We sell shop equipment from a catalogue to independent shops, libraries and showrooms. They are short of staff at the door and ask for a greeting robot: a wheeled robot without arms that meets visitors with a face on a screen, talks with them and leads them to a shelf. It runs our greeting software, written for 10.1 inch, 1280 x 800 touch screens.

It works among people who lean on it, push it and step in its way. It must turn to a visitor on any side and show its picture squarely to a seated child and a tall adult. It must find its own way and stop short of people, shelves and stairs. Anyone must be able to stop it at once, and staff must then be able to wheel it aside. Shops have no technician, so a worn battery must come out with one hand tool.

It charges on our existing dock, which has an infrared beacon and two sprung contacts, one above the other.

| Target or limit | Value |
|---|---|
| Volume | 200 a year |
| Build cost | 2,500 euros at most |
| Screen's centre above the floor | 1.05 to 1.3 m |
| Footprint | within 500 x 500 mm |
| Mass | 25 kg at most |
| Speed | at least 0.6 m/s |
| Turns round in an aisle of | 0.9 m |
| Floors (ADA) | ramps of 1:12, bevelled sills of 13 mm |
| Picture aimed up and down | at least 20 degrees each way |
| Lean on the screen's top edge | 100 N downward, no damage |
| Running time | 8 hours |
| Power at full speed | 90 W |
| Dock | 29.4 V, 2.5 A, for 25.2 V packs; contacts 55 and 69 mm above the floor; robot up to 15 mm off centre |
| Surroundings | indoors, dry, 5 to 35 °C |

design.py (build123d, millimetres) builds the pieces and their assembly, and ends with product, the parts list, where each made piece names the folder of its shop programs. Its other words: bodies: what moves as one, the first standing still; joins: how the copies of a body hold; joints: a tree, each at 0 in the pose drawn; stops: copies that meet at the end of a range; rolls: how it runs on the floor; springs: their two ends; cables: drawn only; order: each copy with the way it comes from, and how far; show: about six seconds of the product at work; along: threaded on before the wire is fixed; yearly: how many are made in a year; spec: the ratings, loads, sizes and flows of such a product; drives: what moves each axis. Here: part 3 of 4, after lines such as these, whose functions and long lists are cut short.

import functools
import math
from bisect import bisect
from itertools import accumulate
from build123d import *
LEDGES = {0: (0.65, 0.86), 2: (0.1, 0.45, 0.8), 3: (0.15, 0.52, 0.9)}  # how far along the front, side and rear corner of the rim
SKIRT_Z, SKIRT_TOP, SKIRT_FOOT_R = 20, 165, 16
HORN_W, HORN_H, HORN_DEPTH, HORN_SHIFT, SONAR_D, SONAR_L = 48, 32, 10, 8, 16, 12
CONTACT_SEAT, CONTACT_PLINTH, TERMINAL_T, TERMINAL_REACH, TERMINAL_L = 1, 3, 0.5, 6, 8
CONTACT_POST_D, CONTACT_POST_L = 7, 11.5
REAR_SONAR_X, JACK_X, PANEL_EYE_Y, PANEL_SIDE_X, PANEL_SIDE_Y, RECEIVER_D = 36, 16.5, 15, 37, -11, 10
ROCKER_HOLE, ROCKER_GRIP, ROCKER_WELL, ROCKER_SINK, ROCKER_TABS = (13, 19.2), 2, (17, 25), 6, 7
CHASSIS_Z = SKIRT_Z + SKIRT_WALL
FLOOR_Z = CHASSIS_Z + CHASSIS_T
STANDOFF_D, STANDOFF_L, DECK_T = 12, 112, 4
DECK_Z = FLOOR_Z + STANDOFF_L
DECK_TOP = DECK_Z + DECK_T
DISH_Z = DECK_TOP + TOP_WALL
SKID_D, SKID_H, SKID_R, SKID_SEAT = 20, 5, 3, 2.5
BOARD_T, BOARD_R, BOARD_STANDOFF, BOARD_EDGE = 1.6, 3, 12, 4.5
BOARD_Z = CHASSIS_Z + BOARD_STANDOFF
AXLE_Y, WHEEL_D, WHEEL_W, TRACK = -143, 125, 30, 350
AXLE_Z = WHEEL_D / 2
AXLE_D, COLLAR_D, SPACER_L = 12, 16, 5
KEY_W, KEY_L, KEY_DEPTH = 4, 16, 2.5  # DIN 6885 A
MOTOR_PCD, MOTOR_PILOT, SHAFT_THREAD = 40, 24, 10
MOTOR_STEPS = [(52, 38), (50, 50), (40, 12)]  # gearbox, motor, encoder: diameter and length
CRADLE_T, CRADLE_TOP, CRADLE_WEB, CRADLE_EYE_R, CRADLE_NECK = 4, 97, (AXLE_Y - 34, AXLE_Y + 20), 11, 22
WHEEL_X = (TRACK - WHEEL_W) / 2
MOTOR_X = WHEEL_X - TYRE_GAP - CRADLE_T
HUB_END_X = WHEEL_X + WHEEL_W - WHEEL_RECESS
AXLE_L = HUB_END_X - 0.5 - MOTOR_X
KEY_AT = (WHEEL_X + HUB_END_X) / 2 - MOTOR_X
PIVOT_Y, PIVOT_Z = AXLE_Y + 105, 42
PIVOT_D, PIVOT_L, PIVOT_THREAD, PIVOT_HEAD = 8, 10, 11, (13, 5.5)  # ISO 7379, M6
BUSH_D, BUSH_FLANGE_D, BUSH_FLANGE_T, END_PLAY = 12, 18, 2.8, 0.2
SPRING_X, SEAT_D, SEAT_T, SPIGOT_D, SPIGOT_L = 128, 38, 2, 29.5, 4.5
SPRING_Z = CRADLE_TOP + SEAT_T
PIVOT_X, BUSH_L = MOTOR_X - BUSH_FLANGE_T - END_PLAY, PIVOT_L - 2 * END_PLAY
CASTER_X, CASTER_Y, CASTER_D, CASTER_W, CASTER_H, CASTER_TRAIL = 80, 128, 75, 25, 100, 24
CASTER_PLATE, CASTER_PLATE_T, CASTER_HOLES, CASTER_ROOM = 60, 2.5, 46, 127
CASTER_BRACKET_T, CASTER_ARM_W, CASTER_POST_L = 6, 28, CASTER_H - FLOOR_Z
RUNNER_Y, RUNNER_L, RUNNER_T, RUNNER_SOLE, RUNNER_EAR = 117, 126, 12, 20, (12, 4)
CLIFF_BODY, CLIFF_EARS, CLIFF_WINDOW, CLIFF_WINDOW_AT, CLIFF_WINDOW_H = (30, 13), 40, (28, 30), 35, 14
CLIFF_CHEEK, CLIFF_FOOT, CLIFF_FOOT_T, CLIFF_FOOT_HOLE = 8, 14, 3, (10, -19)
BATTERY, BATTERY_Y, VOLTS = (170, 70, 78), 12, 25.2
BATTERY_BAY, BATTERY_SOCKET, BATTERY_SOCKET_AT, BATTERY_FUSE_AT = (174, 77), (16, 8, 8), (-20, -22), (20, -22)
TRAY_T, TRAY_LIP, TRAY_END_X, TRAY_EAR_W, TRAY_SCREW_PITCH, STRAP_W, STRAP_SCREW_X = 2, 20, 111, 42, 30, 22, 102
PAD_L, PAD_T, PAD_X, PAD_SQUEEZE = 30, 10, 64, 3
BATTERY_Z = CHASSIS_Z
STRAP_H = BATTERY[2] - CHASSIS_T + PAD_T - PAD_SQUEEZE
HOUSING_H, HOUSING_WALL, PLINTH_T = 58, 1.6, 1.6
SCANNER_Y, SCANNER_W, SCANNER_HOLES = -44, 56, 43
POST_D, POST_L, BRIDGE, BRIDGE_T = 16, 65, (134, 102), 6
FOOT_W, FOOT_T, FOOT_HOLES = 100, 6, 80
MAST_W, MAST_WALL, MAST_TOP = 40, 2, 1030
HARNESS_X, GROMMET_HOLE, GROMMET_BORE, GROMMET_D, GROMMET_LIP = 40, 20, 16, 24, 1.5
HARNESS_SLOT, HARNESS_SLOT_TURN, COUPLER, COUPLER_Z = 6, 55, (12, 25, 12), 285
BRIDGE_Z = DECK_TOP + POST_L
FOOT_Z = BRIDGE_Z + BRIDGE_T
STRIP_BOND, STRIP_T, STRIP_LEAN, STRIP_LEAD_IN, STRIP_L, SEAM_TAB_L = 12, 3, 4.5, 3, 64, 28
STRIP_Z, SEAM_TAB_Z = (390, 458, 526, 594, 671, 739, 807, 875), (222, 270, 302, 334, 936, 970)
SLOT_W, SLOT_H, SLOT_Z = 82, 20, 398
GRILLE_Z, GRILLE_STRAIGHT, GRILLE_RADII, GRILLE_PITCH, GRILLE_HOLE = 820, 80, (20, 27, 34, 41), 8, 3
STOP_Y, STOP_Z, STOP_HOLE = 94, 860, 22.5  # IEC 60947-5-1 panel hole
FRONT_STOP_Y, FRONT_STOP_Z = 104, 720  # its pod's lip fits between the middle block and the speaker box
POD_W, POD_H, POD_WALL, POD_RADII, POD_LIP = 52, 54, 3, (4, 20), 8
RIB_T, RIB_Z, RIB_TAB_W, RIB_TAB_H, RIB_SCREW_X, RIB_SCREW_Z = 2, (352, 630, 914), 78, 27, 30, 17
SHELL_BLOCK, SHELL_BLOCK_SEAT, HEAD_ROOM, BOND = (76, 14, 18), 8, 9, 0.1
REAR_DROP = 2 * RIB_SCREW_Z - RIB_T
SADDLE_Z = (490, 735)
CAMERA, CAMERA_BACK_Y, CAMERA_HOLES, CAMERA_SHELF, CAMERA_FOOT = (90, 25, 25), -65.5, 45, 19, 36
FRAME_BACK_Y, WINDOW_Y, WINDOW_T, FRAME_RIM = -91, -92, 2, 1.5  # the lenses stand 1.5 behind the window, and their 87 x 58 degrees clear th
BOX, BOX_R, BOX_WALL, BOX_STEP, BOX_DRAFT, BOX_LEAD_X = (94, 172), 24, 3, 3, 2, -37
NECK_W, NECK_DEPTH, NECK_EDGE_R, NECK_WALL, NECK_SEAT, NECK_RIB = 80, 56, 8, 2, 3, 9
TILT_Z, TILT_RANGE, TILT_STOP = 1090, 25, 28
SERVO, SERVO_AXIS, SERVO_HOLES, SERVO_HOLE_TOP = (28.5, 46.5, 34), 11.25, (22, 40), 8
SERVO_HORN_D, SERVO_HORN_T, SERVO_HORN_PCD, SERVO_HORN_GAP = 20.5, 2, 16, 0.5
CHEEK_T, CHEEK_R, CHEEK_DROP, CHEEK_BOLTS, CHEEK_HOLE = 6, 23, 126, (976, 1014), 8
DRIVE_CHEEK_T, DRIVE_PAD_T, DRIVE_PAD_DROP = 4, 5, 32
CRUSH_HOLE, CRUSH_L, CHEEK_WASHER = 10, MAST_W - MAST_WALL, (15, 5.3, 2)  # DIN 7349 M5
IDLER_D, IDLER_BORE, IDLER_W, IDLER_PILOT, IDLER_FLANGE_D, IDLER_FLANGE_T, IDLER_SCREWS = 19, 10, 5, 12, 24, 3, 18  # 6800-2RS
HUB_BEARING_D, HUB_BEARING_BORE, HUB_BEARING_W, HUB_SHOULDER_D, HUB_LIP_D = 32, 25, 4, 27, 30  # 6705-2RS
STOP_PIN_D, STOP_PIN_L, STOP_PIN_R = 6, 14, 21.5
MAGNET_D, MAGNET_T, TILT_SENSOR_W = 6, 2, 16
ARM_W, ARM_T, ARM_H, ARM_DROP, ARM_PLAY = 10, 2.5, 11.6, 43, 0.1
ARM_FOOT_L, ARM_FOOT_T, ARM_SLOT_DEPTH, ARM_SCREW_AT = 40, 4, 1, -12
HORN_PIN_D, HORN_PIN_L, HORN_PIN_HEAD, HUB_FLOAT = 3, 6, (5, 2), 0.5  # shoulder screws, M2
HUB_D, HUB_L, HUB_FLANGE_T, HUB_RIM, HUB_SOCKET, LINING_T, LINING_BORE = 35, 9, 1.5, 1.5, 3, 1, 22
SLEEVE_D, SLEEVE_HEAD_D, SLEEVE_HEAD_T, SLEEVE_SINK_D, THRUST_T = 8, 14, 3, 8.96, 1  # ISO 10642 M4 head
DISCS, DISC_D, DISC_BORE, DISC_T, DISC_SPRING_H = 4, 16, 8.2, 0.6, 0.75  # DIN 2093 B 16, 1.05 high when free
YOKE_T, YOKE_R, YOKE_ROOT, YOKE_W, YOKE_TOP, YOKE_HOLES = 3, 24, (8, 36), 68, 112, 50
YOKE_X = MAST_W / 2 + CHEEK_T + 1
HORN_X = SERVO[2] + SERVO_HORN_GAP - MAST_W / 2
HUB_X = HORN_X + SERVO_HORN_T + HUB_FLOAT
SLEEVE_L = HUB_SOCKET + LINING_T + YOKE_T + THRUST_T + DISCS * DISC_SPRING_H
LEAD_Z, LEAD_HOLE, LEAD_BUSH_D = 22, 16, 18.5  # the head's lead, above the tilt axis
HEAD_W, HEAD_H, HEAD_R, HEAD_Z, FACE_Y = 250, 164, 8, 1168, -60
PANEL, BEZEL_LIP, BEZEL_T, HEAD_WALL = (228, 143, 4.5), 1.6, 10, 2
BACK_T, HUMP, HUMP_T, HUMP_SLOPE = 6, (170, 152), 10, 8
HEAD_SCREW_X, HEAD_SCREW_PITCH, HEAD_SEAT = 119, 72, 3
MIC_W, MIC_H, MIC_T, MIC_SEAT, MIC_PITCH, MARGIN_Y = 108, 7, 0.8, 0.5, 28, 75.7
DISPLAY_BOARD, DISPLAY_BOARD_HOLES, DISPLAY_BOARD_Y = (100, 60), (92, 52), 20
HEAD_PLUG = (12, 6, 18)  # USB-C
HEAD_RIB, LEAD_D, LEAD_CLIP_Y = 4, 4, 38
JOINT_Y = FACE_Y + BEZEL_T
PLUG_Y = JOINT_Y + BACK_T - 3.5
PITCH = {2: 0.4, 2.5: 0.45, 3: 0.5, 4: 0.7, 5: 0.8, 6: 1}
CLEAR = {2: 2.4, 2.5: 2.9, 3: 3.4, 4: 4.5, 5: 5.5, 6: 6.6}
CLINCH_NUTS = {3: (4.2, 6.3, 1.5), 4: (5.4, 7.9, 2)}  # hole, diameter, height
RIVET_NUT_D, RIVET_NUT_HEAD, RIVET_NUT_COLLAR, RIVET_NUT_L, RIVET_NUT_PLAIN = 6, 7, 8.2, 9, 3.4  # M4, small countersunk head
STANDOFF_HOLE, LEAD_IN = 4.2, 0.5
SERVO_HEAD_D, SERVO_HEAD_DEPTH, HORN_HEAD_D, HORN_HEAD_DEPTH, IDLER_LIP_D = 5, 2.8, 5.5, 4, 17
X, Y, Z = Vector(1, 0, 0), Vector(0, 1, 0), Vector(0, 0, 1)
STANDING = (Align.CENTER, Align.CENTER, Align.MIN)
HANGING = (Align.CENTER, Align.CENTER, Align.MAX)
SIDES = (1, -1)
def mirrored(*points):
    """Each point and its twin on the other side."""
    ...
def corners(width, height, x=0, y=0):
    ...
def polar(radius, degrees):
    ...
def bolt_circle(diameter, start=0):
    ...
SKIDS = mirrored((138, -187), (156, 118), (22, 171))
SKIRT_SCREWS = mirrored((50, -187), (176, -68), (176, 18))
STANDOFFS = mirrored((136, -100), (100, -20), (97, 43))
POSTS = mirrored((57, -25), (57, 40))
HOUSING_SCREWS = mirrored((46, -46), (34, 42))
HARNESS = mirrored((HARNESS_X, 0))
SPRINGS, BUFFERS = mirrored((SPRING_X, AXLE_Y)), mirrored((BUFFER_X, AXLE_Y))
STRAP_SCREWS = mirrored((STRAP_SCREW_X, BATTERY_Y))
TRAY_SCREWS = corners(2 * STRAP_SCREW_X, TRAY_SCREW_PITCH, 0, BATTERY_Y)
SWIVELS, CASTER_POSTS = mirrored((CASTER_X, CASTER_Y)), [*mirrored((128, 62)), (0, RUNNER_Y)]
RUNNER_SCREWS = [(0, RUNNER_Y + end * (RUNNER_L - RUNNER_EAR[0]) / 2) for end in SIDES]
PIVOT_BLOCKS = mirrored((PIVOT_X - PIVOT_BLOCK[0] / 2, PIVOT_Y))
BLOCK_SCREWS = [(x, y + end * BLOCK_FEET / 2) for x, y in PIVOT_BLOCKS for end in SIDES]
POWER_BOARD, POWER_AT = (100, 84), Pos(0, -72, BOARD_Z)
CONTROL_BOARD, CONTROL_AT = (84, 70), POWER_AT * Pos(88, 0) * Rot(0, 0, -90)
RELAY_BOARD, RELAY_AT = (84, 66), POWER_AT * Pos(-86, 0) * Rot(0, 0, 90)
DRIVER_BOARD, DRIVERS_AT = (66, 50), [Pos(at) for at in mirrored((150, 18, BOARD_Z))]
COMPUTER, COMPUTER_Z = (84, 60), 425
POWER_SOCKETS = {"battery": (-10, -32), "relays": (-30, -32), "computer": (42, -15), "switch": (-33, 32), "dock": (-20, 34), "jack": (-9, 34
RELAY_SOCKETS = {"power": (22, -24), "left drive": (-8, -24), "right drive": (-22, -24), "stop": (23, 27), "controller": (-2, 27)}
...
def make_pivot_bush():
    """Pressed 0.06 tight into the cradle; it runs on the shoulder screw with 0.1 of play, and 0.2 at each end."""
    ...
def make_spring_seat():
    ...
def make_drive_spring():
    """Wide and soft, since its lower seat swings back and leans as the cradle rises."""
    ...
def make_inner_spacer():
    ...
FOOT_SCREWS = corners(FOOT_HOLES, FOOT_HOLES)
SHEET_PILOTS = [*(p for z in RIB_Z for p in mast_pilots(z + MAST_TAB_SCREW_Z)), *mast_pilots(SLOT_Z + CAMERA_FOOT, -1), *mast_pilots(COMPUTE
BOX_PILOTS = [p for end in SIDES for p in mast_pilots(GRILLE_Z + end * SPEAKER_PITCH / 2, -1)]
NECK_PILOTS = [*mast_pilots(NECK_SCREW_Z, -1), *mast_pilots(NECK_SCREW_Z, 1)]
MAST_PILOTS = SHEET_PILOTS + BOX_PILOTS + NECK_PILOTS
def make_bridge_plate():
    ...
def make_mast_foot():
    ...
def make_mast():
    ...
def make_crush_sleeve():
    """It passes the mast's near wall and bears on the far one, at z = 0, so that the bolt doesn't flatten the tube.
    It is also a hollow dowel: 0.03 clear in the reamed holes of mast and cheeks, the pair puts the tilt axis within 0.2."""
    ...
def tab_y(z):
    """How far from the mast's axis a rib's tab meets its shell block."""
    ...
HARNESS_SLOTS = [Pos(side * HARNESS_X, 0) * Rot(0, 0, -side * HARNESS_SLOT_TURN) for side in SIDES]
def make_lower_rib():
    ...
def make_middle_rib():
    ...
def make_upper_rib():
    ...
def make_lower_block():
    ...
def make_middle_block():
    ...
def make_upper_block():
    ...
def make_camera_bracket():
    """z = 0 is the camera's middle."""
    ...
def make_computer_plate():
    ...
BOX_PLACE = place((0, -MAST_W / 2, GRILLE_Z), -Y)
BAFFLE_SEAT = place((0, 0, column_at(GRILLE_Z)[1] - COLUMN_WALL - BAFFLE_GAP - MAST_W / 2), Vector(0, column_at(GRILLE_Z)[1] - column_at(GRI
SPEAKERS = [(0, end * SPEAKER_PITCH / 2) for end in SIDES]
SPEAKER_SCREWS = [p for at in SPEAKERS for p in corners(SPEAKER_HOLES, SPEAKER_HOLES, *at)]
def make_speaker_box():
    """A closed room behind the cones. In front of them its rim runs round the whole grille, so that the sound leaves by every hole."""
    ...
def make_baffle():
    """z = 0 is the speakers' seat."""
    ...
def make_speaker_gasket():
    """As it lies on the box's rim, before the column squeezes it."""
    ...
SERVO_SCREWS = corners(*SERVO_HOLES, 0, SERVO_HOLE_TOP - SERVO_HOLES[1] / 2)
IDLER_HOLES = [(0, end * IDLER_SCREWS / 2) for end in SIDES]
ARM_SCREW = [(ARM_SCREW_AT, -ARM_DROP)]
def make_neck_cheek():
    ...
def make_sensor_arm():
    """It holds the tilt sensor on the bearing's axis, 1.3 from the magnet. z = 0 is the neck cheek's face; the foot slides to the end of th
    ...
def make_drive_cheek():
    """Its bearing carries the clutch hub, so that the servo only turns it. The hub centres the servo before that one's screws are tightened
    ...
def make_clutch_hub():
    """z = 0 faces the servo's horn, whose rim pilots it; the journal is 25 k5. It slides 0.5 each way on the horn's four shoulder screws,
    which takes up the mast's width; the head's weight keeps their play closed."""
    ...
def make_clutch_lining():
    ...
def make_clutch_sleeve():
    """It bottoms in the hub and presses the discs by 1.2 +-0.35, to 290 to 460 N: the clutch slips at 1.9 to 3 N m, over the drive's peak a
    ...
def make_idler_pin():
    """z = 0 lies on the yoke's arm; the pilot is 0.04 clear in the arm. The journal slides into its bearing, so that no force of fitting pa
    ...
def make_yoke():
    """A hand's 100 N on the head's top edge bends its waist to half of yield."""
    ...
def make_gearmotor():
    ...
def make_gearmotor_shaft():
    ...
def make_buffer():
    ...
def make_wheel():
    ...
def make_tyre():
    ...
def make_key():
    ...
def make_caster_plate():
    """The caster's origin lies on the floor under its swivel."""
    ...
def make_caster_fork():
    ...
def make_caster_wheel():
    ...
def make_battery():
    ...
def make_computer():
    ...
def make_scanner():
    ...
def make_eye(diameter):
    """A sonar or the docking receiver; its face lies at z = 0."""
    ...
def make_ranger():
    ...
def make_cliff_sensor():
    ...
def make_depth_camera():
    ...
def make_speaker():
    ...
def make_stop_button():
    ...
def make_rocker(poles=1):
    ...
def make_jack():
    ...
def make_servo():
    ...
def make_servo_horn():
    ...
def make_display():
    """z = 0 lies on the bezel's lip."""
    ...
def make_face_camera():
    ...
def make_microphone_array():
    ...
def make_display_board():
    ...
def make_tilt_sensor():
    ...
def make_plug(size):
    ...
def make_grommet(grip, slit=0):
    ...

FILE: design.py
def make_saddle():
    reach = HARNESS_X - MAST_W / 2
    with BuildPart() as saddle:
        extrude(pad(22, 22, 3), 2)
        Box(5, 4, reach, align=STANDING)
        boss([(0, -2.5, reach)], GROMMET_BORE + 3, 5, Y)
        bore([(0, -2.5, reach)], GROMMET_BORE, 5, Y)
        with Locations((0, 0, reach)):
            Box(2, 5, GROMMET_BORE, align=STANDING, mode=Mode.SUBTRACT)
    return saddle.part


# ---------------------------------------------------------------- standard parts

CAP_HEADS = {2: (3.8, 1.5), 2.5: (4.5, 2), 3: (5.5, 2.5), 4: (7, 3), 5: (8.5, 4), 6: (10, 5)}
BUTTON_HEADS = {3: (5.7, 2), 4: (7.6, 2.5), 5: (9.5, 3), 6: (10.5, 4)}


def key_socket(across, top, depth):
    with BuildSketch(Plane.XY.offset(top)) as face:
        RegularPolygon(across / 2, 6, major_radius=False)
    extrude(face.sketch, -depth, mode=Mode.SUBTRACT)


def shank(size, length):
    return [(0, -length), (0.39 * size, -length), (size / 2, 0.11 * size - length)]


def make_cap_screw(size, length):
    head, key = CAP_HEADS[size]
    with BuildPart() as screw:
        revolve(half_section([*shank(size, length), (size / 2, 0), (head / 2, 0), (head / 2, 0.9 * size), (0.45 * head, size), (0, size)]), Axis.Z)
        key_socket(key, size, 0.55 * size)
    return screw.part


def make_button_screw(size, length):
    (head, key), height = BUTTON_HEADS[size], 0.55 * size
    with BuildPart() as screw:
        with BuildSketch(Plane.XZ):
            with BuildLine():
                Polyline((0.2 * head, height), (0, height), *shank(size, length), (size / 2, 0), (head / 2, 0), (head / 2, 0.15 * height))
                ThreePointArc((head / 2, 0.15 * height), (0.37 * head, 0.66 * height), (0.2 * head, height))
            make_face()
        revolve(axis=Axis.Z)
        key_socket(key, height, 0.6 * height)
    return screw.part


def make_sunk_screw(size, length):
    with BuildPart() as screw:
        revolve(half_section([*shank(size, length), (size / 2, -0.62 * size), (1.12 * size, 0), (0, 0)]), Axis.Z)
        key_socket(BUTTON_HEADS[size][1], 0, 0.44 * size)
    return screw.part


def make_shoulder_screw(diameter, length, head_size, size, thread):
    """z = 0 is the end of its shoulder."""
    head, top = head_size[0] / 2, length + head_size[1]
    with BuildPart() as screw:
        revolve(half_section([*shank(size, thread), (size / 2, 0), (diameter / 2, 0), (diameter / 2, length), (head, length), (head, top), (0, top)]), Axis.Z)
        key_socket(diameter / 2, top, 0.6 * head_size[1])
    return screw.part


def make_tapping_screw(size, length):
    with BuildPart() as screw:
        revolve(half_section([(0, -length), (0.1 * size, -length), (size / 2, 0.8 * size - length), (size / 2, 0), (0.95 * size, 0), (0.95 * size, 0.48 * size),
                              (0.62 * size, 0.83 * size), (0, 0.83 * size)]), Axis.Z)
        with Locations((0, 0, 0.38 * size)), PolarLocations(0, 2, angular_range=180):
            Box(size, 0.2 * size, size, align=STANDING, mode=Mode.SUBTRACT)
    return screw.part


def make_nut(size, across, height, collar=0):
    with BuildPart() as nut:
        with BuildSketch():
            RegularPolygon(across / 2, 6, major_radius=False)
        extrude(amount=height)
        Cylinder(0.44 * across, height + collar, align=STANDING)
        Hole(size / 2)
    return nut.part


def make_ring(outer, inner, length, align=STANDING):
    """A washer, an insert, a standoff or a bearing's ring."""
    with BuildPart() as ring:
        Cylinder(outer / 2, length, align=align)
        Hole(inner / 2)
    return ring.part


def make_inner_ring(outer, inner, length):
    with BuildPart() as ring:
        add(make_ring(outer, inner, length))
        chamfer(ring.edges().filter_by(GeomType.CIRCLE).group_by(SortBy.RADIUS)[0], 0.3)
    return ring.part


def make_clinch_nut(size):
    hole, outer, height = CLINCH_NUTS[size]
    with BuildPart() as nut:
        revolve(half_section([(size / 2, -0.9), (hole / 2, -0.9), (hole / 2, 0), (outer / 2, 0), (outer / 2, height), (size / 2, height)]), Axis.Z)
    return nut.part


def make_rivet_nut():
    """As set, with its collar folded behind the mast's wall."""
    body, head, plain = RIVET_NUT_D / 2, RIVET_NUT_HEAD / 2, CLEAR[4] / 2
    collar = make_ring(RIVET_NUT_COLLAR, CLEAR[4], RIVET_NUT_PLAIN - MAST_WALL)
    with BuildPart() as nut:
        revolve(half_section([(2, -RIVET_NUT_L), (body, -RIVET_NUT_L), (body, body - head), (head, 0), (plain, 0), (plain, -RIVET_NUT_PLAIN), (2, -RIVET_NUT_PLAIN)]), Axis.Z)
        with Locations((0, 0, -RIVET_NUT_PLAIN)):
            add(collar)
    return nut.part


def make_disc_spring():
    """As fitted."""
    with BuildPart() as disc:
        revolve(half_section([(DISC_BORE / 2, 0), (DISC_D / 2, DISC_SPRING_H - DISC_T), (DISC_D / 2, DISC_SPRING_H), (DISC_BORE / 2, DISC_T)]), Axis.Z)
    return disc.part


def make_ring_terminal():
    with BuildPart() as terminal:
        extrude(pad(TERMINAL_REACH + 7, 7, 3.5, points=[(TERMINAL_REACH / 2, 0)]), TERMINAL_T)
        boss([(TERMINAL_REACH, 0, 0)], 4, TERMINAL_L)
        bore([(0, 0, 0)], 3.2, TERMINAL_T)
    return terminal.part


def make_rod(diameter, length, edge):
    """A dowel or a magnet."""
    with BuildPart() as rod:
        tube(diameter, 0, length, edge)
    return rod.part


# ---------------------------------------------------------------- places


def on_axle(x, y=AXLE_Y, z=AXLE_Z):
    """The two drives or their pivots, first the one at +x, which is the robot's own left."""
    return [place((side * x, y, z), X * side, Y * side) for side in SIDES]


def on_tilt(x, side=1):
    return place((x, 0, TILT_Z), X * side, Y * side)


def spots(frames, points, z, axis=Z):
    """Places at those points of each frame, at height z."""
    return [frame * place((x, y, z), axis) for frame in frames for x, y in points]


GROUND, MIDDLE = [Location()], [(0, 0)]
CASTERS = [Pos(at) for at in SWIVELS]
FACE, NAPE = place((0, JOINT_Y, HEAD_Z), -Y), place((0, JOINT_Y, HEAD_Z), Y, -X)
SONARS = spots(HORN_PLACES, [(-HORN_SHIFT, 0)], -HORN_DEPTH) + spots([PANEL_PLACE], PANEL_SONARS, 0)
RECEIVER, JACK = (PANEL_PLACE * Pos(x, PANEL_EYE_Y) for x in (0, JACK_X))
ROCKER, FREE_WHEEL = (PANEL_PLACE * Pos(*at, -ROCKER_SINK) * Rot(0, 0, 90) for at in PANEL_ROCKERS)
CONTACT_PLACES = [PANEL_PLACE * Pos(at) for at in CONTACTS]
TERMINALS = spots(CONTACT_PLACES, MIDDLE, -CONTACT_POST_L, -Z)
RANGER, CLIFF_SENSORS = RANGER_PLACE * RANGER_SEAT, [where * CLIFF_SEAT for where in CLIFFS]
LEDGE_PLACES = [under_rim(stretch, part, side) for stretch, parts in LEDGES.items() for part in parts for side in SIDES]
SPRING_SEATS = spots(GROUND, SPRINGS, CRADLE_TOP) + spots(GROUND, SPRINGS, DECK_Z, -Z)
STOPS, BAFFLE = [Pos(0, STOP_Y, STOP_Z), Pos(0, -FRONT_STOP_Y, FRONT_STOP_Z)], BOX_PLACE * BAFFLE_SEAT
COMPUTER_PLATE = place((0, MAST_W / 2, COMPUTER_Z), Y, -X)
BOARD_FEET = spots(GROUND, BOARD_SCREWS, CHASSIS_Z) + spots([COMPUTER_PLATE], board_holes(COMPUTER), 0)
BOARD_LOW, BOARD_HIGH = (HEAD_Z + DISPLAY_BOARD_Y - end * DISPLAY_BOARD[1] / 2 for end in SIDES)
FRONT_TABS = [place((0, -tab_y(z + RIB_SCREW_Z), z + RIB_SCREW_Z), Y) for z in RIB_Z]
REAR_TABS = [place((0, tab_y(z + RIB_SCREW_Z - REAR_DROP), z + RIB_SCREW_Z - REAR_DROP), Y) for z in RIB_Z]
REAR_BLOCKS = [Pos(0, rear.position.Y + front.position.Y, -REAR_DROP) * Rot(0, 0, 180) for front, rear in zip(FRONT_TABS, REAR_TABS)]
TAB_SCREWS = mirrored((RIB_SCREW_X, 0))

BASE_SADDLES = [*mirrored((72, BATTERY_Y, FLOOR_Z + STRAP_H + TRAY_T)), (0, AXLE_Y, FLOOR_Z)]
SENSOR_ARM = on_tilt(-MAST_W / 2 - CHEEK_T, -1)
CHEEK_WASHERS = [place((side * (MAST_W / 2 + cheek), 0, z), X * side) for side, cheek in ((-1, CHEEK_T), (1, DRIVE_CHEEK_T)) for z in CHEEK_BOLTS]
LIP_Z = BEZEL_T - BEZEL_LIP

if __name__ == "__main__":
    def copies(piece, places):
        return [where * piece for where in places]

    def on_mast(pilots, grip):
        return [place(Vector(point) - along * grip, -along) for point, along in pilots]

    assembly = Compound(children=[
        Pos(0, 0, CHASSIS_Z) * make_chassis(),  # Chassis-1
        *copies(make_ring(STANDOFF_HOLE, 3, BOARD_STANDOFF), BOARD_FEET),  # Board standoff
        *copies(make_cliff_holder(), CLIFFS),  # Cliff holder
        *copies(make_cliff_sensor(), CLIFF_SENSORS),  # Cliff sensor
        *copies(make_tapping_screw(2.9, 9.5), spots(CLIFF_SENSORS, mirrored((CLIFF_EARS / 2, 0)), 2)),  # Sensor screw
        *copies(make_button_screw(3, 6), spots(GROUND, CLIFF_SCREWS, FLOOR_Z + CLIFF_FOOT_T)),  # Cliff screw

        *copies(make_caster_post(), spots(GROUND, CASTER_POSTS, FLOOR_Z)),  # Caster post
        Pos(0, 0, CASTER_H) * make_caster_bracket(),  # Caster bracket-1
        *copies(make_button_screw(6, 16), spots(GROUND, CASTER_POSTS, CHASSIS_Z, -Z) + spots(GROUND, CASTER_POSTS, CASTER_H + CASTER_BRACKET_T)),  # Bracket screw
        *copies(make_caster_plate(), CASTERS),  # Caster plate
        *copies(make_caster_fork(), CASTERS),  # Caster fork
        *copies(make_caster_wheel(), spots(CASTERS, [(0, CASTER_TRAIL)], CASTER_D / 2, X)),  # Caster wheel
        *copies(make_button_screw(5, 8), spots(CASTERS, CASTER_SCREWS, CASTER_H - CASTER_PLATE_T, -Z)),  # Caster screw
        Pos(0, RUNNER_Y, CHASSIS_Z) * make_sill_runner(),  # Sill runner-1
        *copies(make_button_screw(4, 10), spots(GROUND, RUNNER_SCREWS, CHASSIS_Z - RUNNER_EAR[1], -Z)),  # Runner screw

        make_cradle(),  # Cradle-1
        *copies(make_pivot_bush(), on_axle(PIVOT_X + END_PLAY, PIVOT_Y, PIVOT_Z)),  # Pivot bush
        *copies(make_shoulder_screw(PIVOT_D, PIVOT_L, PIVOT_HEAD, 6, PIVOT_THREAD), on_axle(PIVOT_X, PIVOT_Y, PIVOT_Z)),  # Pivot screw
        *copies(make_pivot_block(), spots(GROUND, PIVOT_BLOCKS, FLOOR_Z)),  # Pivot block
        *copies(make_cap_screw(5, 16), spots(GROUND, BLOCK_SCREWS, CHASSIS_Z, -Z)),  # Block screw
        *copies(make_buffer(), spots(GROUND, BUFFERS, CRADLE_TOP)),  # Buffer
        *copies(make_spring_seat(), SPRING_SEATS),  # Spring seat
        *copies(make_button_screw(4, 10), spots(SPRING_SEATS, MIDDLE, SEAT_T + SPIGOT_L)),  # Seat screw
        *copies(make_drive_spring(), spots(GROUND, SPRINGS, SPRING_Z)),  # Drive spring
        *copies(make_gearmotor(), on_axle(MOTOR_X)),  # Gearmotor
        *copies(make_gearmotor_shaft(), on_axle(MOTOR_X)),  # Gearmotor shaft
        *copies(make_button_screw(4, 10), spots(on_axle(MOTOR_X), MOTOR_SCREWS, CRADLE_T)),  # Motor screw
        *copies(make_inner_spacer(), on_axle(WHEEL_X - SPACER_L)),  # Inner spacer
        *copies(make_key(), [p * place((AXLE_D / 2 - KEY_DEPTH, 0, KEY_AT), X, Z) for p in on_axle(MOTOR_X)]),  # Key
        *copies(make_wheel(), on_axle(WHEEL_X)),  # Wheel
        *copies(make_tyre(), on_axle(WHEEL_X)),  # Tyre
        *copies(make_ring(20, 4.3, 1.5), on_axle(HUB_END_X)),  # Wheel washer
        *copies(make_cap_screw(4, 10), on_axle(HUB_END_X + 1.5)),  # Wheel screw

        Pos(0, BATTERY_Y, BATTERY_Z - TRAY_T) * make_battery_tray(),  # Battery tray-1
        *copies(make_button_screw(4, 6), spots(GROUND, TRAY_SCREWS, BATTERY_Z - TRAY_T, -Z)),  # Tray screw
        Pos(0, BATTERY_Y, BATTERY_Z) * make_battery(),  # Battery-1
        *copies(make_battery_pad(), spots(GROUND, mirrored((PAD_X, BATTERY_Y)), FLOOR_Z + STRAP_H - PAD_T)),  # Battery pad
        Pos(0, BATTERY_Y, FLOOR_Z) * make_battery_strap(),  # Battery strap-1
        *copies(make_button_screw(4, 6), spots(GROUND, STRAP_SCREWS, FLOOR_Z + TRAY_T)),  # Strap screw
        POWER_AT * make_power_board(),  # Power board-1
        CONTROL_AT * make_controller_board(),  # Controller board-1
        *copies(make_driver_board(), DRIVERS_AT),  # Driver board
        RELAY_AT * make_relay_board(),  # Relay board-1
        *copies(make_button_screw(3, 6), spots(BOARD_FEET, MIDDLE, BOARD_STANDOFF + BOARD_T)),  # Board screw
        *copies(make_standoff(), spots(GROUND, STANDOFFS, FLOOR_Z)),  # Standoff
        *copies(make_cap_screw(5, 16), spots(GROUND, STANDOFFS, CHASSIS_Z, -Z)),  # Standoff screw

        make_skirt(),  # Skirt-1
        *copies(make_button_screw(4, 8), spots(GROUND, SKIRT_SCREWS, SKIRT_Z, -Z)),  # Skirt screw
        *copies(make_skid(), spots(GROUND, SKIDS, SKIRT_Z, -Z)),  # Skid
        *copies(make_button_screw(4, 10), spots(GROUND, SKIDS, SKIRT_Z - SKID_SEAT, -Z)),  # Skid screw
        *copies(make_rim_ledge(), LEDGE_PLACES),  # Rim ledge
        make_seam_seal(),  # Seam seal-1
        *copies(make_side_cap(), CAP_PLACES),  # Side cap
        *copies(make_sonar_horn(), HORN_PLACES),  # Sonar horn
        *copies(make_eye(SONAR_D), SONARS),  # Sonar
        RANGER_PLACE * make_ranger_holder(),  # Ranger holder-1
        RANGER * make_ranger(),  # Infrared ranger-1
        *copies(make_tapping_screw(2.2, 6.5), spots([RANGER], RANGER_SCREWS, -BOARD_T, -Z)),  # Ranger screw
        PANEL_PLACE * make_dock_panel(),  # Dock panel-1
        RECEIVER * make_eye(RECEIVER_D),  # Docking receiver-1
        *copies(make_charge_contact(), CONTACT_PLACES),  # Charge contact
        *copies(make_ring(7, 3.2, TERMINAL_T), spots([PANEL_PLACE], CONTACT_SCREWS, INSET_BACK, -Z)),  # Contact washer
        *copies(make_button_screw(3, 12), spots([PANEL_PLACE], CONTACT_SCREWS, INSET_BACK - TERMINAL_T, -Z)),  # Contact screw
        *copies(make_contact_post(), spots(CONTACT_PLACES, MIDDLE, 0, -Z)),  # Contact post
        *copies(make_ring_terminal(), TERMINALS),  # Ring terminal
        *copies(make_ring(7, 3.2, TERMINAL_T), spots(TERMINALS, MIDDLE, TERMINAL_T)),  # Terminal washer
        *copies(make_button_screw(3, 16), spots(TERMINALS, MIDDLE, 2 * TERMINAL_T)),  # Terminal screw
        ROCKER * make_rocker(),  # Main switch-1
        FREE_WHEEL * make_rocker(poles=2),  # Free-wheel switch-1
        JACK * make_jack(),  # Charge socket-1
        JACK * place((0, 0, INSET_BACK), -Z) * make_nut(8, 13, 4),  # Socket nut-1

        Pos(0, 0, DECK_Z) * make_deck(),  # Deck-1
        *copies(make_sunk_screw(5, 16), spots(GROUND, STANDOFFS, DECK_TOP)),  # Deck screw
        *copies(make_grommet(DECK_T), spots(GROUND, HARNESS, DECK_Z)),  # Deck grommet
        Pos(0, SCANNER_Y, DECK_TOP) * make_scanner(),  # Laser scanner-1
        *copies(make_cap_screw(2.5, 8), spots(GROUND, SCANNER_SCREWS, DECK_Z, -Z)),  # Scanner screw
        *copies(make_bridge_post(), spots(GROUND, POSTS, DECK_TOP)),  # Bridge post
        *copies(make_cap_screw(6, 12), spots(GROUND, POSTS, DECK_Z, -Z)),  # Post screw
        make_base_top(),  # Base top-1
        Pos(0, 0, DISH_Z) * make_scanner_housing(),  # Scanner housing-1
        *copies(make_button_screw(4, 10), spots(GROUND, HOUSING_SCREWS, DISH_Z + PLINTH_T)),  # Housing screw
        Pos(0, 0, BRIDGE_Z) * make_bridge_plate(),  # Bridge plate-1
        *copies(make_grommet(BRIDGE_T), spots(GROUND, HARNESS, BRIDGE_Z)),  # Bridge grommet
        *copies(make_cap_screw(6, 16), spots(GROUND, POSTS, FOOT_Z)),  # Bridge screw

        Pos(0, 0, FOOT_Z) * make_mast_foot(),  # Mast foot-1
        make_mast(),  # Mast-1
        *copies(make_cap_screw(6, 12), spots(GROUND, FOOT_SCREWS, FOOT_Z + FOOT_T)),  # Foot screw
        Pos(0, 0, RIB_Z[0]) * make_lower_rib(),  # Lower rib-1
        Pos(0, 0, RIB_Z[1]) * make_middle_rib(),  # Middle rib-1
        Pos(0, 0, RIB_Z[2]) * make_upper_rib(),  # Upper rib-1
        *copies(make_grommet(RIB_T, 0.5), [Pos(0, 0, z) * slot for z in RIB_Z for slot in HARNESS_SLOTS]),  # Rib grommet
        *copies(make_clinch_nut(4), spots(REAR_TABS, TAB_SCREWS, -RIB_T, -Z)),  # Clinch nut
        *copies(make_rivet_nut(), on_mast(MAST_PILOTS, 0)),  # Rivet nut
        *copies(make_button_screw(4, 12), on_mast(SHEET_PILOTS, RIB_T)),  # Mast screw
        *copies(make_saddle(), [place((side * MAST_W / 2, 0, z), X * side) for z in SADDLE_Z for side in SIDES] + [Pos(p) for p in BASE_SADDLES]),  # Cable saddle
        place((MAST_W / 2, 0, COUPLER_Z), X) * make_plug(COUPLER),  # Stop connector-1
        place((-MAST_W / 2, 0, COUPLER_Z), -X) * make_plug(COUPLER),  # Neck connector-1
        COMPUTER_PLATE * make_computer_plate(),  # Computer plate-1
        COMPUTER_PLATE * Pos(0, 0, BOARD_STANDOFF) * make_computer(),  # Computer-1
        Pos(0, 0, SLOT_Z) * make_camera_bracket(),  # Camera bracket-1
        place((0, CAMERA_BACK_Y, SLOT_Z), -Y) * make_depth_camera(),  # Depth camera-1
        *copies(make_button_screw(3, 6), [place(p, Y) for p in mirrored((CAMERA_HOLES / 2, CAMERA_BACK_Y + RIB_T, SLOT_Z))]),  # Camera screw
        BOX_PLACE * make_speaker_box(),  # Speaker box-1
        BAFFLE * make_baffle(),  # Baffle-1
        BOX_PLACE * make_speaker_gasket(),  # Speaker gasket-1
        *copies(make_button_screw(4, 12), on_mast(BOX_PILOTS, BOX_WALL)),  # Box screw
        *copies(make_speaker(), spots([BAFFLE], SPEAKERS, 0)),  # Speaker
        *copies(make_tapping_screw(2.9, 9.5), spots([BAFFLE], SPEAKER_SCREWS, 2)),  # Speaker screw

        make_column_front(),  # Column front-1
        Rot(0, 0, 180) * make_column_back(),  # Column back-1
        *copies(make_seam_strip(), on_seam(STRIP_Z, STRIP_L)),  # Seam strip
        *copies(make_seam_tab(), on_seam(SEAM_TAB_Z, SEAM_TAB_L)),  # Seam tab
        *copies(make_lower_block(), [Location(), REAR_BLOCKS[0]]),  # Lower block
        *copies(make_middle_block(), [Location(), REAR_BLOCKS[1]]),  # Middle block
        *copies(make_upper_block(), [Location(), REAR_BLOCKS[2]]),  # Upper block
        *copies(make_ring(5, 4, 6, HANGING), spots(FRONT_TABS, TAB_SCREWS, 0)),  # Block insert
        *copies(make_button_screw(4, 8), spots(FRONT_TABS, TAB_SCREWS, RIB_T)),  # Front screw
        *copies(make_button_screw(4, 12), spots(REAR_TABS, TAB_SCREWS, SHELL_BLOCK_SEAT)),  # Back screw
        make_camera_frame(),  # Camera frame-1
        place((0, WINDOW_Y, SLOT_Z), -Y) * make_camera_window(),  # Camera window-1
        make_stop_pod(),  # Stop pod-1
        Rot(0, 0, 180) * make_front_pod(),  # Front pod-1
        *copies(make_stop_button(), STOPS),  # Stop button
        *copies(make_nut(22, 27, 5), spots(STOPS, MIDDLE, -POD_WALL, -Z)),  # Button nut

        on_tilt(-MAST_W / 2, -1) * make_neck_cheek(),  # Neck cheek-1
        on_tilt(MAST_W / 2) * make_drive_cheek(),  # Drive cheek-1
        *copies(make_cap_screw(5, 65), spots(CHEEK_WASHERS[:2], MIDDLE, CHEEK_WASHER[2])),  # Cheek bolt
        *copies(make_ring(*CHEEK_WASHER), CHEEK_WASHERS),  # Cheek washer
        *copies(make_crush_sleeve(), [place((MAST_WALL - MAST_W / 2, 0, z), X) for z in CHEEK_BOLTS]),  # Crush sleeve
        *copies(make_nut(5, 8, 4.7, 1.5), spots(CHEEK_WASHERS[2:], MIDDLE, CHEEK_WASHER[2])),  # Cheek nut
        *copies(make_rod(STOP_PIN_D, STOP_PIN_L, 0.6), spots([on_tilt(YOKE_X + YOKE_T - STOP_PIN_L), on_tilt(-MAST_W / 2, -1)], [(0, -STOP_PIN_R)], 0)),  # Stop pin
        on_tilt(-MAST_W / 2 - CHEEK_T) * make_ring(IDLER_D, 13.4, IDLER_W),  # Idler bearing outer-1
        on_tilt(-MAST_W / 2 - CHEEK_T) * make_inner_ring(12.9, IDLER_BORE, IDLER_W),  # Idler bearing inner-1
        on_tilt(MAST_W / 2) * make_ring(HUB_BEARING_D, 27.6, HUB_BEARING_W),  # Hub bearing outer-1
        on_tilt(MAST_W / 2) * make_inner_ring(27.2, HUB_BEARING_BORE, HUB_BEARING_W),  # Hub bearing inner-1
        on_tilt(-MAST_W / 2) * make_servo(),  # Tilt servo-1
        *copies(make_cap_screw(2.5, 6), spots([on_tilt(-MAST_W / 2, -1)], SERVO_SCREWS, CHEEK_T - SERVO_HEAD_DEPTH)),  # Servo screw
        on_tilt(HORN_X) * make_servo_horn(),  # Servo horn-1
        on_tilt(HUB_X) * make_clutch_hub(),  # Clutch hub-1
        *copies(make_shoulder_screw(HORN_PIN_D, HORN_PIN_L, HORN_PIN_HEAD, 2, SERVO_HORN_T), spots([on_tilt(HORN_X)], bolt_circle(SERVO_HORN_PCD), SERVO_HORN_T)),  # Horn screw
        on_tilt(HUB_X + HUB_L) * make_clutch_lining(),  # Clutch lining-1
        Pos(0, 0, TILT_Z) * make_yoke(),  # Yoke-1
        on_tilt(YOKE_X + YOKE_T) * make_ring(DISC_D, DISC_BORE, THRUST_T),  # Thrust washer-1
        *copies(make_disc_spring(), [on_tilt(YOKE_X + YOKE_T + THRUST_T + (k + k % 2) * DISC_SPRING_H, SIDES[k % 2]) for k in range(DISCS)]),  # Disc spring
        on_tilt(HUB_X + HUB_L - HUB_SOCKET) * make_clutch_sleeve(),  # Clutch sleeve-1
        on_tilt(HUB_X + HUB_L - HUB_SOCKET + SLEEVE_L + SLEEVE_HEAD_T) * make_sunk_screw(4, 20),  # Clutch screw-1
        on_tilt(-YOKE_X - YOKE_T) * make_idler_pin(),  # Idler pin-1
        *copies(make_button_screw(3, 6), spots([on_tilt(-YOKE_X - YOKE_T, -1)], IDLER_HOLES, IDLER_FLANGE_T)),  # Idler screw
        on_tilt(-YOKE_X - YOKE_T - IDLER_FLANGE_T) * make_rod(MAGNET_D, MAGNET_T, 0.2),  # Tilt magnet-1
        SENSOR_ARM * make_sensor_arm(),  # Sensor arm-1
        SENSOR_ARM * Pos(*ARM_SCREW[0], ARM_FOOT_T - ARM_SLOT_DEPTH) * make_button_screw(3, 8),  # Arm screw-1
        SENSOR_ARM * place((0, 0, ARM_H), -Z) * make_tilt_sensor(),  # Tilt sensor-1
        make_neck_front(),  # Neck front-1
        make_neck_back(),  # Neck back-1
        *copies(make_button_screw(4, 12), on_mast(NECK_PILOTS, NECK_SEAT)),  # Neck screw

        FACE * make_bezel(),  # Bezel-1
        FACE * Pos(0, 0, LIP_Z) * make_display(),  # Display-1
        FACE * Pos(0, MARGIN_Y, LIP_Z) * make_face_camera(),  # Face camera-1
        FACE * Pos(0, -MARGIN_Y, LIP_Z) * make_microphone_array(),  # Microphone array-1
        FACE * Pos(0, -MARGIN_Y, BEZEL_T - MIC_SEAT) * make_microphone_grille(),  # Microphone grille-1
        *copies(make_ring(3.5, 2.5, 4, HANGING), spots([NAPE], HEAD_SCREWS, 0)),  # Bezel insert
        NAPE * make_head_back(),  # Head back-1
        *copies(make_ring(5, 4, 6, HANGING), spots([NAPE], corners(YOKE_HOLES, YOKE_HOLES), BACK_T + HUMP_T)),  # Yoke insert
        NAPE * Pos(0, DISPLAY_BOARD_Y, BACK_T) * make_display_board(),  # Display board-1
        place((0, PLUG_Y, BOARD_LOW), -Z) * make_plug(HEAD_PLUG),  # Head plug-1
        *copies(make_tapping_screw(2.2, 6.5), spots([NAPE], DISPLAY_SCREWS, BACK_T - BOARD_T, -Z)),  # Display screw
        *copies(make_cap_screw(2.5, 8), spots([NAPE], HEAD_SCREWS, HEAD_SEAT)),  # Head screw
        *copies(make_button_screw(4, 8), spots([NAPE], corners(YOKE_HOLES, YOKE_HOLES), BACK_T + HUMP_T + YOKE_T)),  # Yoke screw
    ])


# ---------------------------------------------------------------- harness


def lead(diameter, colour, *points, swings=False):
    """A cable along straight runs, with each corner rounded to over three diameters."""
    def body(p):
        return "head" if p.Z > TILT_Z else "cradle" if swings and p.Y < (AXLE_Y + PIVOT_Y) / 2 else "frame"

    points = [Vector(p) for p in points]
    ways = [(b - a).normalized() for a, b in zip(points, points[1:])]
    through = [(points[0], ways[0])]
    for corner, before, after in zip(points[1:], ways, ways[1:]):
        reach = 3.3 * diameter * math.tan(math.radians(before.get_angle(after)) / 2)
        through += [(corner - before * reach, before), (corner + after * reach, after)]
    through.append((points[-1], ways[-1]))
    return {"d": diameter, "finish": f"{colour} rubber", "through": [[body(p), [round(v, 2) for v in p], [round(v, 3) for v in way]] for p, way in through]}


def plug(at, sockets, name, z, pin=0):
    """From a board's socket straight up to height z."""
    x, y, _ = (at * Pos(sockets[name])).position
    return [(x, y + pin, BOARD_Z + BOARD_T + 2), (x, y + pin, z)]


power = functools.partial(plug, POWER_AT, POWER_SOCKETS)
relays = functools.partial(plug, RELAY_AT, RELAY_SOCKETS)
control = functools.partial(plug, CONTROL_AT, CONTROL_SOCKETS)


def driver(k, name, z):
    return plug(DRIVERS_AT[k], DRIVER_SOCKETS, name, z)[::-1]


def computer(name, z):
    """Backward out of the computer's socket, and up or down to height z."""
    mouth, corner = ((COMPUTER_PLATE * Pos(*COMPUTER_SOCKETS[name], BOARD_STANDOFF + BOARD_T + out)).position for out in (7, 32))
    return [mouth, corner, (corner.X, corner.Y, z)]


def behind(where, depth, z=None, run=9):
    """Into the back of something that sits in the skirt; down from height z, if one is given."""
    end, corner = ((where * Pos(0, 0, -d)).position for d in (depth, depth + run))
    return [(corner.X, corner.Y, z), corner, end] if z else [corner, end]


def cliff(k, z=None):
    return behind(CLIFF_SENSORS[k] * Rot(180, 0, 0), 10, z)


def rocker_tab(where, z, pole=0):
    """Down from height z onto a switch's upper tab."""
    tab = (where * Pos(ROCKER_TABS / 2 + 0.4, pole * ROCKER_TABS / 2, -15)).position
    return [(tab.X, tab.Y - 8, z), tab]


def terminal(k, z, run):
    return behind(TERMINALS[k] * Pos(TERMINAL_REACH, 0) * Rot(180, 0, 0), TERMINAL_L, z, run)

def riser(side, degrees, start, end):
    """Beside the mast through the grommets, at its own place in the bundle."""
    x, y = polar(4, degrees)
    return [(side * HARNESS_X + x, y, start), (side * HARNESS_X + x, y, end)]


def lane(k, degrees, run=7):
    """Away from the boards through a saddle, on the battery strap (0, 1) or between the motors (2), at its own place in the bundle."""
    (x, y, z), (across, up) = BASE_SADDLES[k], polar(5, degrees)
    return [(x + across, y - end * math.copysign(run, y), z + HARNESS_X - MAST_W / 2 + up) for end in SIDES]


def coupler(side, end, y=0):
    """Out of the upper (1) or lower (-1) end of a connector on the mast."""
    return [(side * (MAST_W + COUPLER[2]) / 2, y, COUPLER_Z + end * (COUPLER[1] / 2 + run)) for run in (0, 14)]


def motor_lead(k, side):
    """Along the cradle, and off it over its pivot."""
    end, edge, cheek = MOTOR_X - sum(length for _, length in MOTOR_STEPS), CRADLE_WEB[1], MOTOR_X - 5
    run = [(end, AXLE_Y - 8, AXLE_Z - 8), (end - 18, AXLE_Y - 8, AXLE_Z - 8), (end - 18, edge, 84), (cheek, edge, 84), (cheek, PIVOT_Y, 60)]
    return lead(5, "black", *((side * x, y, z) for x, y, z in run), *driver(k, "motor", 64), swings=True)


def speaker_leads(k, name, degrees):
    z = GRILLE_Z + SPEAKERS[k][1]
    tags = (BAFFLE * Pos(SPEAKERS[k]) * Pos(-18, 0, -19)).position
    way = [*computer(name, OVER_COMPUTER), *riser(-1, degrees, OVER_COMPUTER, z), (BOX_LEAD_X, tags.Y, z), tags]
    return [lead(1.5, colour, *(Vector(p) + (X + Y + Z) * 0.6 * side for p in way)) for colour, side in zip(("red", "black"), SIDES)]


BATTERY_PLUG = (BATTERY_SOCKET_AT[0], BATTERY_Y + BATTERY_SOCKET_AT[1], BATTERY_Z + BATTERY[2] + BATTERY_SOCKET[2])
BATTERY_LOOP = level([BATTERY_PLUG[:2], (-22, 56), (24, 56)], 131)  # long enough to unplug the pack outside the robot
UNDER_COMPUTER, OVER_COMPUTER = COMPUTER_Z - 51, COMPUTER_Z + 51
STOP_LOOP = [(36, 38, 878), (36, 38, 780), (0, 38, 780), (0, 38, STOP_Z - 30), (0, STOP_Y - 9.5, STOP_Z - 30)]  # long enough to stand the column's back aside
FRONT_STOP_LOOP = [(70, -4, 800), (70, -4, FRONT_STOP_Z - 30), (0, -58, FRONT_STOP_Z - 30), (0, 9.5 - FRONT_STOP_Y, FRONT_STOP_Z - 30)]  # and its front
SLACK_BOW = (60, -30, 948)  # 25 of spare lead, of which the tilt draws 10
CABLES = [
    lead(6, "red", BATTERY_PLUG, *BATTERY_LOOP, *power("battery", 131)[::-1]),
    lead(4, "red", *power("switch", 100), *lane(1, 60), *rocker_tab(ROCKER, 108)),
    lead(3, "red", *power("jack", 100), *lane(0, 180, 22), *behind(JACK, 13, 111, 14)),
    lead(2.5, "red", *power("dock", 102, pin=-1.5), *lane(1, 0), *terminal(0, 114, 9)),
    lead(2.5, "black", *power("dock", 100, pin=1.5), *lane(1, 300), *terminal(1, 108, 12)),
    lead(5, "red", *power("relays", 66), *relays("power", 66)[::-1]),
    lead(3.5, "grey", *power("controller", 60), (64, -42, 64), *control("power", 60)[::-1]),
    lead(4, "grey", *control("relays", 66), (-28, -70, 80), *relays("controller", 66)[::-1]),
    lead(4, "red", *relays("left drive", 70), (110, -32, 78), *driver(0, "power", 66)),
    lead(4, "red", *relays("right drive", 66), (-112, -26, 70), *driver(1, "power", 66)),
    *(motor_lead(k, side) for k, side in enumerate(SIDES)),
    lead(3, "grey", *control("left driver", 60), (110, -30, 72), *driver(0, "control", 60)),
    lead(3, "grey", *control("right driver", 60), (-104, -28, 66), *driver(1, "control", 60)),
    lead(3, "black", *rocker_tab(FREE_WHEEL, 108, 1)[::-1], (112, 116, 110), *driver(0, "free-wheel", 80)),
    lead(3, "black", *rocker_tab(FREE_WHEEL, 108, -1)[::-1], (-40, 96, 110), *driver(1, "free-wheel", 80)),
    lead(2, "yellow", *control("front left sonar", 56), *lane(2, 0), *behind(SONARS[0], SONAR_L)),
    lead(2, "yellow", *control("front right sonar", 56), *lane(2, 180), *behind(SONARS[1], SONAR_L)),
    lead(2, "yellow", *control("ranger", 56), *lane(2, 60), *behind(RANGER, BOARD_T)),
    lead(2, "yellow", *control("left sonar", 56), (150, -50, 70), *behind(SONARS[2], SONAR_L)),
    lead(2, "yellow", *control("right sonar", 56), (-36, -32, 70), *behind(SONARS[3], SONAR_L)),
    lead(2, "yellow", *control("rear right sonar", 100), *lane(0, 120), *behind(SONARS[4], SONAR_L, 108)),
    lead(2, "yellow", *control("rear left sonar", 100), (90, -22, 122), *lane(0, 0), *behind(SONARS[5], SONAR_L, 108, 15)),
    lead(2, "yellow", *control("receiver", 100), (98, -32, 112), *lane(0, 300), *behind(RECEIVER, SONAR_L, 108)),
    lead(2, "white", *control("front left cliff", 56), *lane(2, 300, 21), *cliff(0)),
    lead(2, "white", *control("front right cliff", 56), *lane(2, 240, 24), *cliff(1)),
    lead(2, "white", *control("rear left cliff", 56), (130, -44, 68), *cliff(2, 56)),
    lead(2, "white", *control("rear right cliff", 100), *lane(0, 240), *cliff(3, 108)),
    # From the base to the mast, where each ends in a plug
    lead(3.5, "red", *power("computer", 104), *riser(-1, 90, 120, UNDER_COMPUTER), *computer("power", UNDER_COMPUTER)[::-1]),
    lead(2.5, "grey", *control("computer", 104), *riser(1, 0, 128, UNDER_COMPUTER), *computer("controller", UNDER_COMPUTER)[::-1]),
    lead(2.5, "black", (12, SCANNER_Y + SCANNER_W / 2, 162), (12, 4, 162), *riser(1, 90, 162, UNDER_COMPUTER), *computer("scanner", UNDER_COMPUTER)[::-1]),
    lead(4, "black", *relays("stop", 100), (-40, -24, 118), *riser(1, 180, 126, 236), *coupler(1, -1)[::-1]),
    lead(4, "black", *control("neck", 80), (-14, -22, 124), *riser(-1, 0, 126, 236), *coupler(-1, -1)[::-1]),
    # In the column
    lead(4, "black", *computer("camera", UNDER_COMPUTER), (-56, 0, UNDER_COMPUTER), (-36, CAMERA_BACK_Y + 20, SLOT_Z), (-36, CAMERA_BACK_Y, SLOT_Z)),
    *speaker_leads(0, "upper speaker", 42),
    *speaker_leads(1, "lower speaker", 318),
    lead(4, "black", *coupler(1, 1, 3), *riser(1, 180, 334, STOP_LOOP[0][2]), *STOP_LOOP),
    lead(4, "black", *coupler(1, 1, -3), *riser(1, 270, 334, FRONT_STOP_LOOP[0][2]), *FRONT_STOP_LOOP),
    lead(3, "black", *coupler(-1, 1), *riser(-1, 180, 334, 928), (-30, 30, 950), (0, 24, 976), (0, 24, 1038), (0, 4, 1042), (0, 4, TILT_Z + SERVO_AXIS - SERVO[1])),
    lead(1.5, "grey", *coupler(-1, 1, -3), *riser(-1, 240, 334, 930), (-33, 8, 960), (-33, 8, 1040), (-36.8, 16, 1066), (-36.8, 16, TILT_Z), (-36.8, TILT_SENSOR_W / 2, TILT_Z)),
    lead(LEAD_D, "black", *computer("head", OVER_COMPUTER), *riser(1, 60, OVER_COMPUTER, 928), SLACK_BOW, (0, -25, 974), (0, -25, 1034), (0, -19.5, 1060),
         (0, -19.5, TILT_Z + LEAD_Z), (0, PLUG_Y, TILT_Z + LEAD_Z), (0, PLUG_Y, BOARD_LOW - HEAD_PLUG[2])),
    # In the head
    lead(0.5, "orange", (26, PLUG_Y, BOARD_HIGH), (26, PLUG_Y, BOARD_HIGH + 14), (26, FACE_Y + BEZEL_LIP + PANEL[2], BOARD_HIGH + 14)),
    lead(1, "black", (0, PLUG_Y, BOARD_HIGH), (0, PLUG_Y - 2, HEAD_Z + MARGIN_Y), (0, FACE_Y + BEZEL_LIP + 3, HEAD_Z + MARGIN_Y)),
    lead(1, "black", (-26, PLUG_Y, BOARD_LOW), (-14, PLUG_Y - 2, HEAD_Z - MARGIN_Y), (-14, FACE_Y + BEZEL_LIP + 3, HEAD_Z - MARGIN_Y)),
]


# ---------------------------------------------------------------- product


def each(name, last, first=1):
    return [f"{name}-{k}" for k in range(first, last + 1)]


def made(material, finish, *names):
    return {name: {"folder": name.lower().replace(" ", "_"), "material": material, "finish": finish} for name in names}


def standard(title, *names):
    return {name: {"bought": title} for name in names}


def unit(title, material, finish, grams, **more):
    return {"bought": title, "material": material, "finish": finish, "grams": grams, **more}


def tapped(points, size, depth, z=0):
    return [{"male": False, "d": size, "pitch": PITCH[size], "from": [x, y, z], "to": [x, y, z + depth]} for x, y in points]


def stud(size, length):
    return [{"male": True, "d": size, "pitch": PITCH[size], "from": [0, 0, 0], "to": [0, 0, -length]}]


def put(names, way=None, travel=60):
    step = {"put": [names] if isinstance(names, str) else names}
    return step if way is None else {**step, "from": list(way), "travel": travel}


def group(name, steps, way, travel):
    return [{"group": name, "steps": steps}, put("@" + name, way, travel)]


def outward(where):
    return Plane(where).z_dir


def wheel_body(k):
    return [f"{name}-{k}" for name in ("Gearmotor shaft", "Inner spacer", "Key", "Wheel", "Tyre", "Wheel washer", "Wheel screw")]


def cliff_steps(k, back):
    return group(f"cliff sensor {k}", [put(f"Cliff holder-{k}"), put(f"Cliff sensor-{k}", back), put(each("Sensor screw", 2 * k, 2 * k - 1), back)], Z, 60)


def caster_steps(k):
    return [put([f"Caster {part}-{k}" for part in ("plate", "fork", "wheel")], -Z), put(each("Caster screw", 4 * k, 4 * k - 3), -Z, 110)]


def seam_strips(half):
    """Those that are bonded to the column's front (0) or back (1)."""
    return [f"{name}-{k + 1}" for name, heights in (("Seam strip", STRIP_Z), ("Seam tab", SEAM_TAB_Z)) for k in range(2 * len(heights)) if k // 2 % 2 == half]


def drive_steps(k, out):
    return [put(f"Pivot bush-{k}", -out), put(f"Pivot block-{k}", -out), put(f"Pivot screw-{k}", out),
            {"put": [f"Gearmotor-{k}", f"Gearmotor shaft-{k}"], "path": [list(-out * (AXLE_L + 2)), [0, 0, -80]]}, put(each("Motor screw", 4 * k, 4 * k - 3), out),
            put(f"Inner spacer-{k}", out), put(f"Key-{k}", Y * out.X), put([f"Wheel-{k}", f"Tyre-{k}"], out), put(f"Wheel washer-{k}", out), put(f"Wheel screw-{k}", out)]


def rib_steps(k, name):
    pair = (2 * k + 2, 2 * k + 1)
    return [*group(name.lower(), [put(f"{name}-1"), put(each("Clinch nut", *pair), -Y, 20), put(each("Rib grommet", *pair), Z, 30)], Z, MAST_TOP - RIB_Z[k] + 40),
            put(f"Mast screw-{2 * k + 1}", X, 130), put(f"Mast screw-{2 * k + 2}", -X, 130)]


GEARMOTOR = "DC gear motor 52 mm, 24 V 30 W 3200 rpm, planetary 30:1, keyed 12 mm shaft in two ball bearings for 300 N, with 16-pulse quadrature encoder"
DRIVE_WHEEL = "drive wheel 125 x 30, rubber on an aluminium centre, keyed bore 12"
CASTER = "swivel castor 75 x 25, 100 high, plate 60 x 60"
TILT_SERVO = "bus servo 12 V, metal gears 353:1, 4.1 N m stall, 12 bit absolute encoder"
STOP_BUTTON = "emergency stop switch 22 mm, latching, two normally closed contacts 24 V 3 A, with nut"
HUB_BEARING = "thin-section ball bearing 6705-2RS, 25 x 32 x 4"
BLOCKS = ("Lower block", "Middle block", "Upper block")
BACKWARD = outward(PANEL_PLACE)
COMPUTER_FEET = (len(BOARD_FEET), len(BOARD_SCREWS) + 1)

product = {
    "name": "Retail greeting robot",
    "yearly": 200,
    "pieces": {
        **made("ABS", "white plastic", "Column front", "Column back", "Base top", "Seam strip", "Seam tab"),
        **made("ABS", "grey plastic", "Side cap"),
        **made("ABS", "black plastic", "Skirt", "Rim ledge", "Speaker box", "Baffle"),
        **made("PA12", "black plastic", "Scanner housing", "Sonar horn", "Ranger holder", "Dock panel", "Camera frame", "Neck front", "Neck back", "Bezel", "Head back", "Cliff holder", "Sensor arm"),
        **made("PA12", "white plastic", *BLOCKS, "Stop pod", "Front pod"),
        **made("acrylic", "black plastic", "Camera window"),  # clear to infrared
        **made("mild steel S235", "zinc steel", "Chassis", "Deck", "Cradle", "Caster bracket", "Bridge plate", "Battery tray", "Battery strap"),
        **made("structural steel S355", "black paint", "Yoke"),
        **made("aluminium 5052-H32", "aluminium", "Lower rib", "Middle rib", "Upper rib", "Camera bracket", "Computer plate", "Microphone grille"),
        **made("aluminium 6061-T6", "aluminium", "Standoff", "Pivot block", "Mast foot", "Neck cheek", "Drive cheek", "Crush sleeve", "Clutch hub"),
        **made("aluminium 6063-T6", "aluminium", "Mast"),
        **made("free-cutting steel 11SMnPb30", "blackened steel", "Bridge post", "Caster post"),
        **made("stainless steel 303", "stainless steel", "Inner spacer", "Clutch sleeve", "Idler pin"),
        **made("acetal (POM)", "black plastic", "Pivot bush", "Spring seat", "Skid", "Sill runner"),
        **made("brass C260", "nickel", "Charge contact"),
        **made("brass C360", "nickel", "Contact post"),
        **made("foam", "black foam", "Battery pad"),
        **made("phenolic laminate", "brown plastic", "Clutch lining"),
        **made("spring steel", "steel", "Drive spring"),
        **made("FR4", "green plastic", "Power board", "Relay board", "Controller board", "Driver board"),
        "Gearmotor": unit(GEARMOTOR, "steel", "steel", 900, threads=tapped(MOTOR_SCREWS, 4, -8)),
        "Gearmotor shaft": unit(GEARMOTOR, "steel", "steel", 55, threads=tapped(MIDDLE, 4, -SHAFT_THREAD, AXLE_L)),
        "Wheel": unit(DRIVE_WHEEL, "aluminium", "aluminium", 310),
        "Tyre": unit(DRIVE_WHEEL, "rubber", "black rubber", 150),
        "Caster plate": unit(CASTER, "steel", "zinc steel", 95),
        "Caster fork": unit(CASTER, "steel", "zinc steel", 110),
        "Caster wheel": unit(CASTER, "polyurethane", "dark grey plastic", 70),
        "Tilt servo": unit(TILT_SERVO, "aluminium", "black plastic", 78, threads=tapped(SERVO_SCREWS, 2.5, 4)),
        "Servo horn": unit(TILT_SERVO, "steel", "steel", 6, threads=tapped(bolt_circle(SERVO_HORN_PCD), 2, SERVO_HORN_T)),
        "Battery": unit("lithium-ion battery pack 7S5P 18650, 25.2 V 13 Ah, with protection board, thermistor, 10 A blade fuse and keyed 30 A socket", "plastic", "blue plastic", 1850),
        "Computer": unit("quad-core single-board computer 12 V 8 W with heat sink, radio, antennas and stereo amplifier", "FR4", "dark green plastic", 110),
        "Laser scanner": unit("2D laser scanner 12 m, 5 V 1.2 W", "plastic", "dark grey plastic", 110, threads=tapped(corners(SCANNER_HOLES, SCANNER_HOLES), 2.5, 5)),
        "Depth camera": unit("USB depth camera 90 x 25 x 25, field 87 x 58 degrees, 5 V 2 W", "aluminium", "dark grey paint", 72, threads=tapped(mirrored((CAMERA_HOLES / 2, 0)), 3, 5)),
        "Sonar": unit("ultrasonic range sensor 16 mm, 5 V 15 mA", "plastic", "black plastic", 6),
        "Docking receiver": unit("infrared receiver 38 kHz in a 10 mm holder, 5 V", "plastic", "black plastic", 2),
        "Infrared ranger": unit("infrared range sensor module 100 to 800 mm, 5 V 30 mA", "plastic", "dark grey plastic", 9),
        "Cliff sensor": unit("infrared distance sensor 40 to 300 mm, 5 V 12 mA", "plastic", "black plastic", 4),
        "Speaker": unit("loudspeaker 52 mm, 8 ohm 5 W", "steel", "black paint", 110),
        "Stop button": unit(STOP_BUTTON, "plastic", "red plastic", 40, threads=[{"male": True, "d": 22, "pitch": 1, "from": [0, 0, 0], "to": [0, 0, -12]}]),
        "Button nut": unit("panel nut M22 x 1", "plastic", "black plastic", 2, threads=[{"male": False, "d": 22, "pitch": 1, "from": [0, 0, 0], "to": [0, 0, 5]}]),
        "Display": unit("10.1 inch 1280 x 800 touch display panel, 3 W", "glass", "#b4d2f7 plastic", 290),
        "Display board": unit("display, touch and USB hub board for the panel, 12 V 1.5 W", "FR4", "green plastic", 40),
        "Face camera": unit("USB camera bar 2 megapixel, 5 V", "FR4", "black plastic", 3),
        "Microphone array": unit("four-microphone bar, 5 V", "FR4", "green plastic", 4),
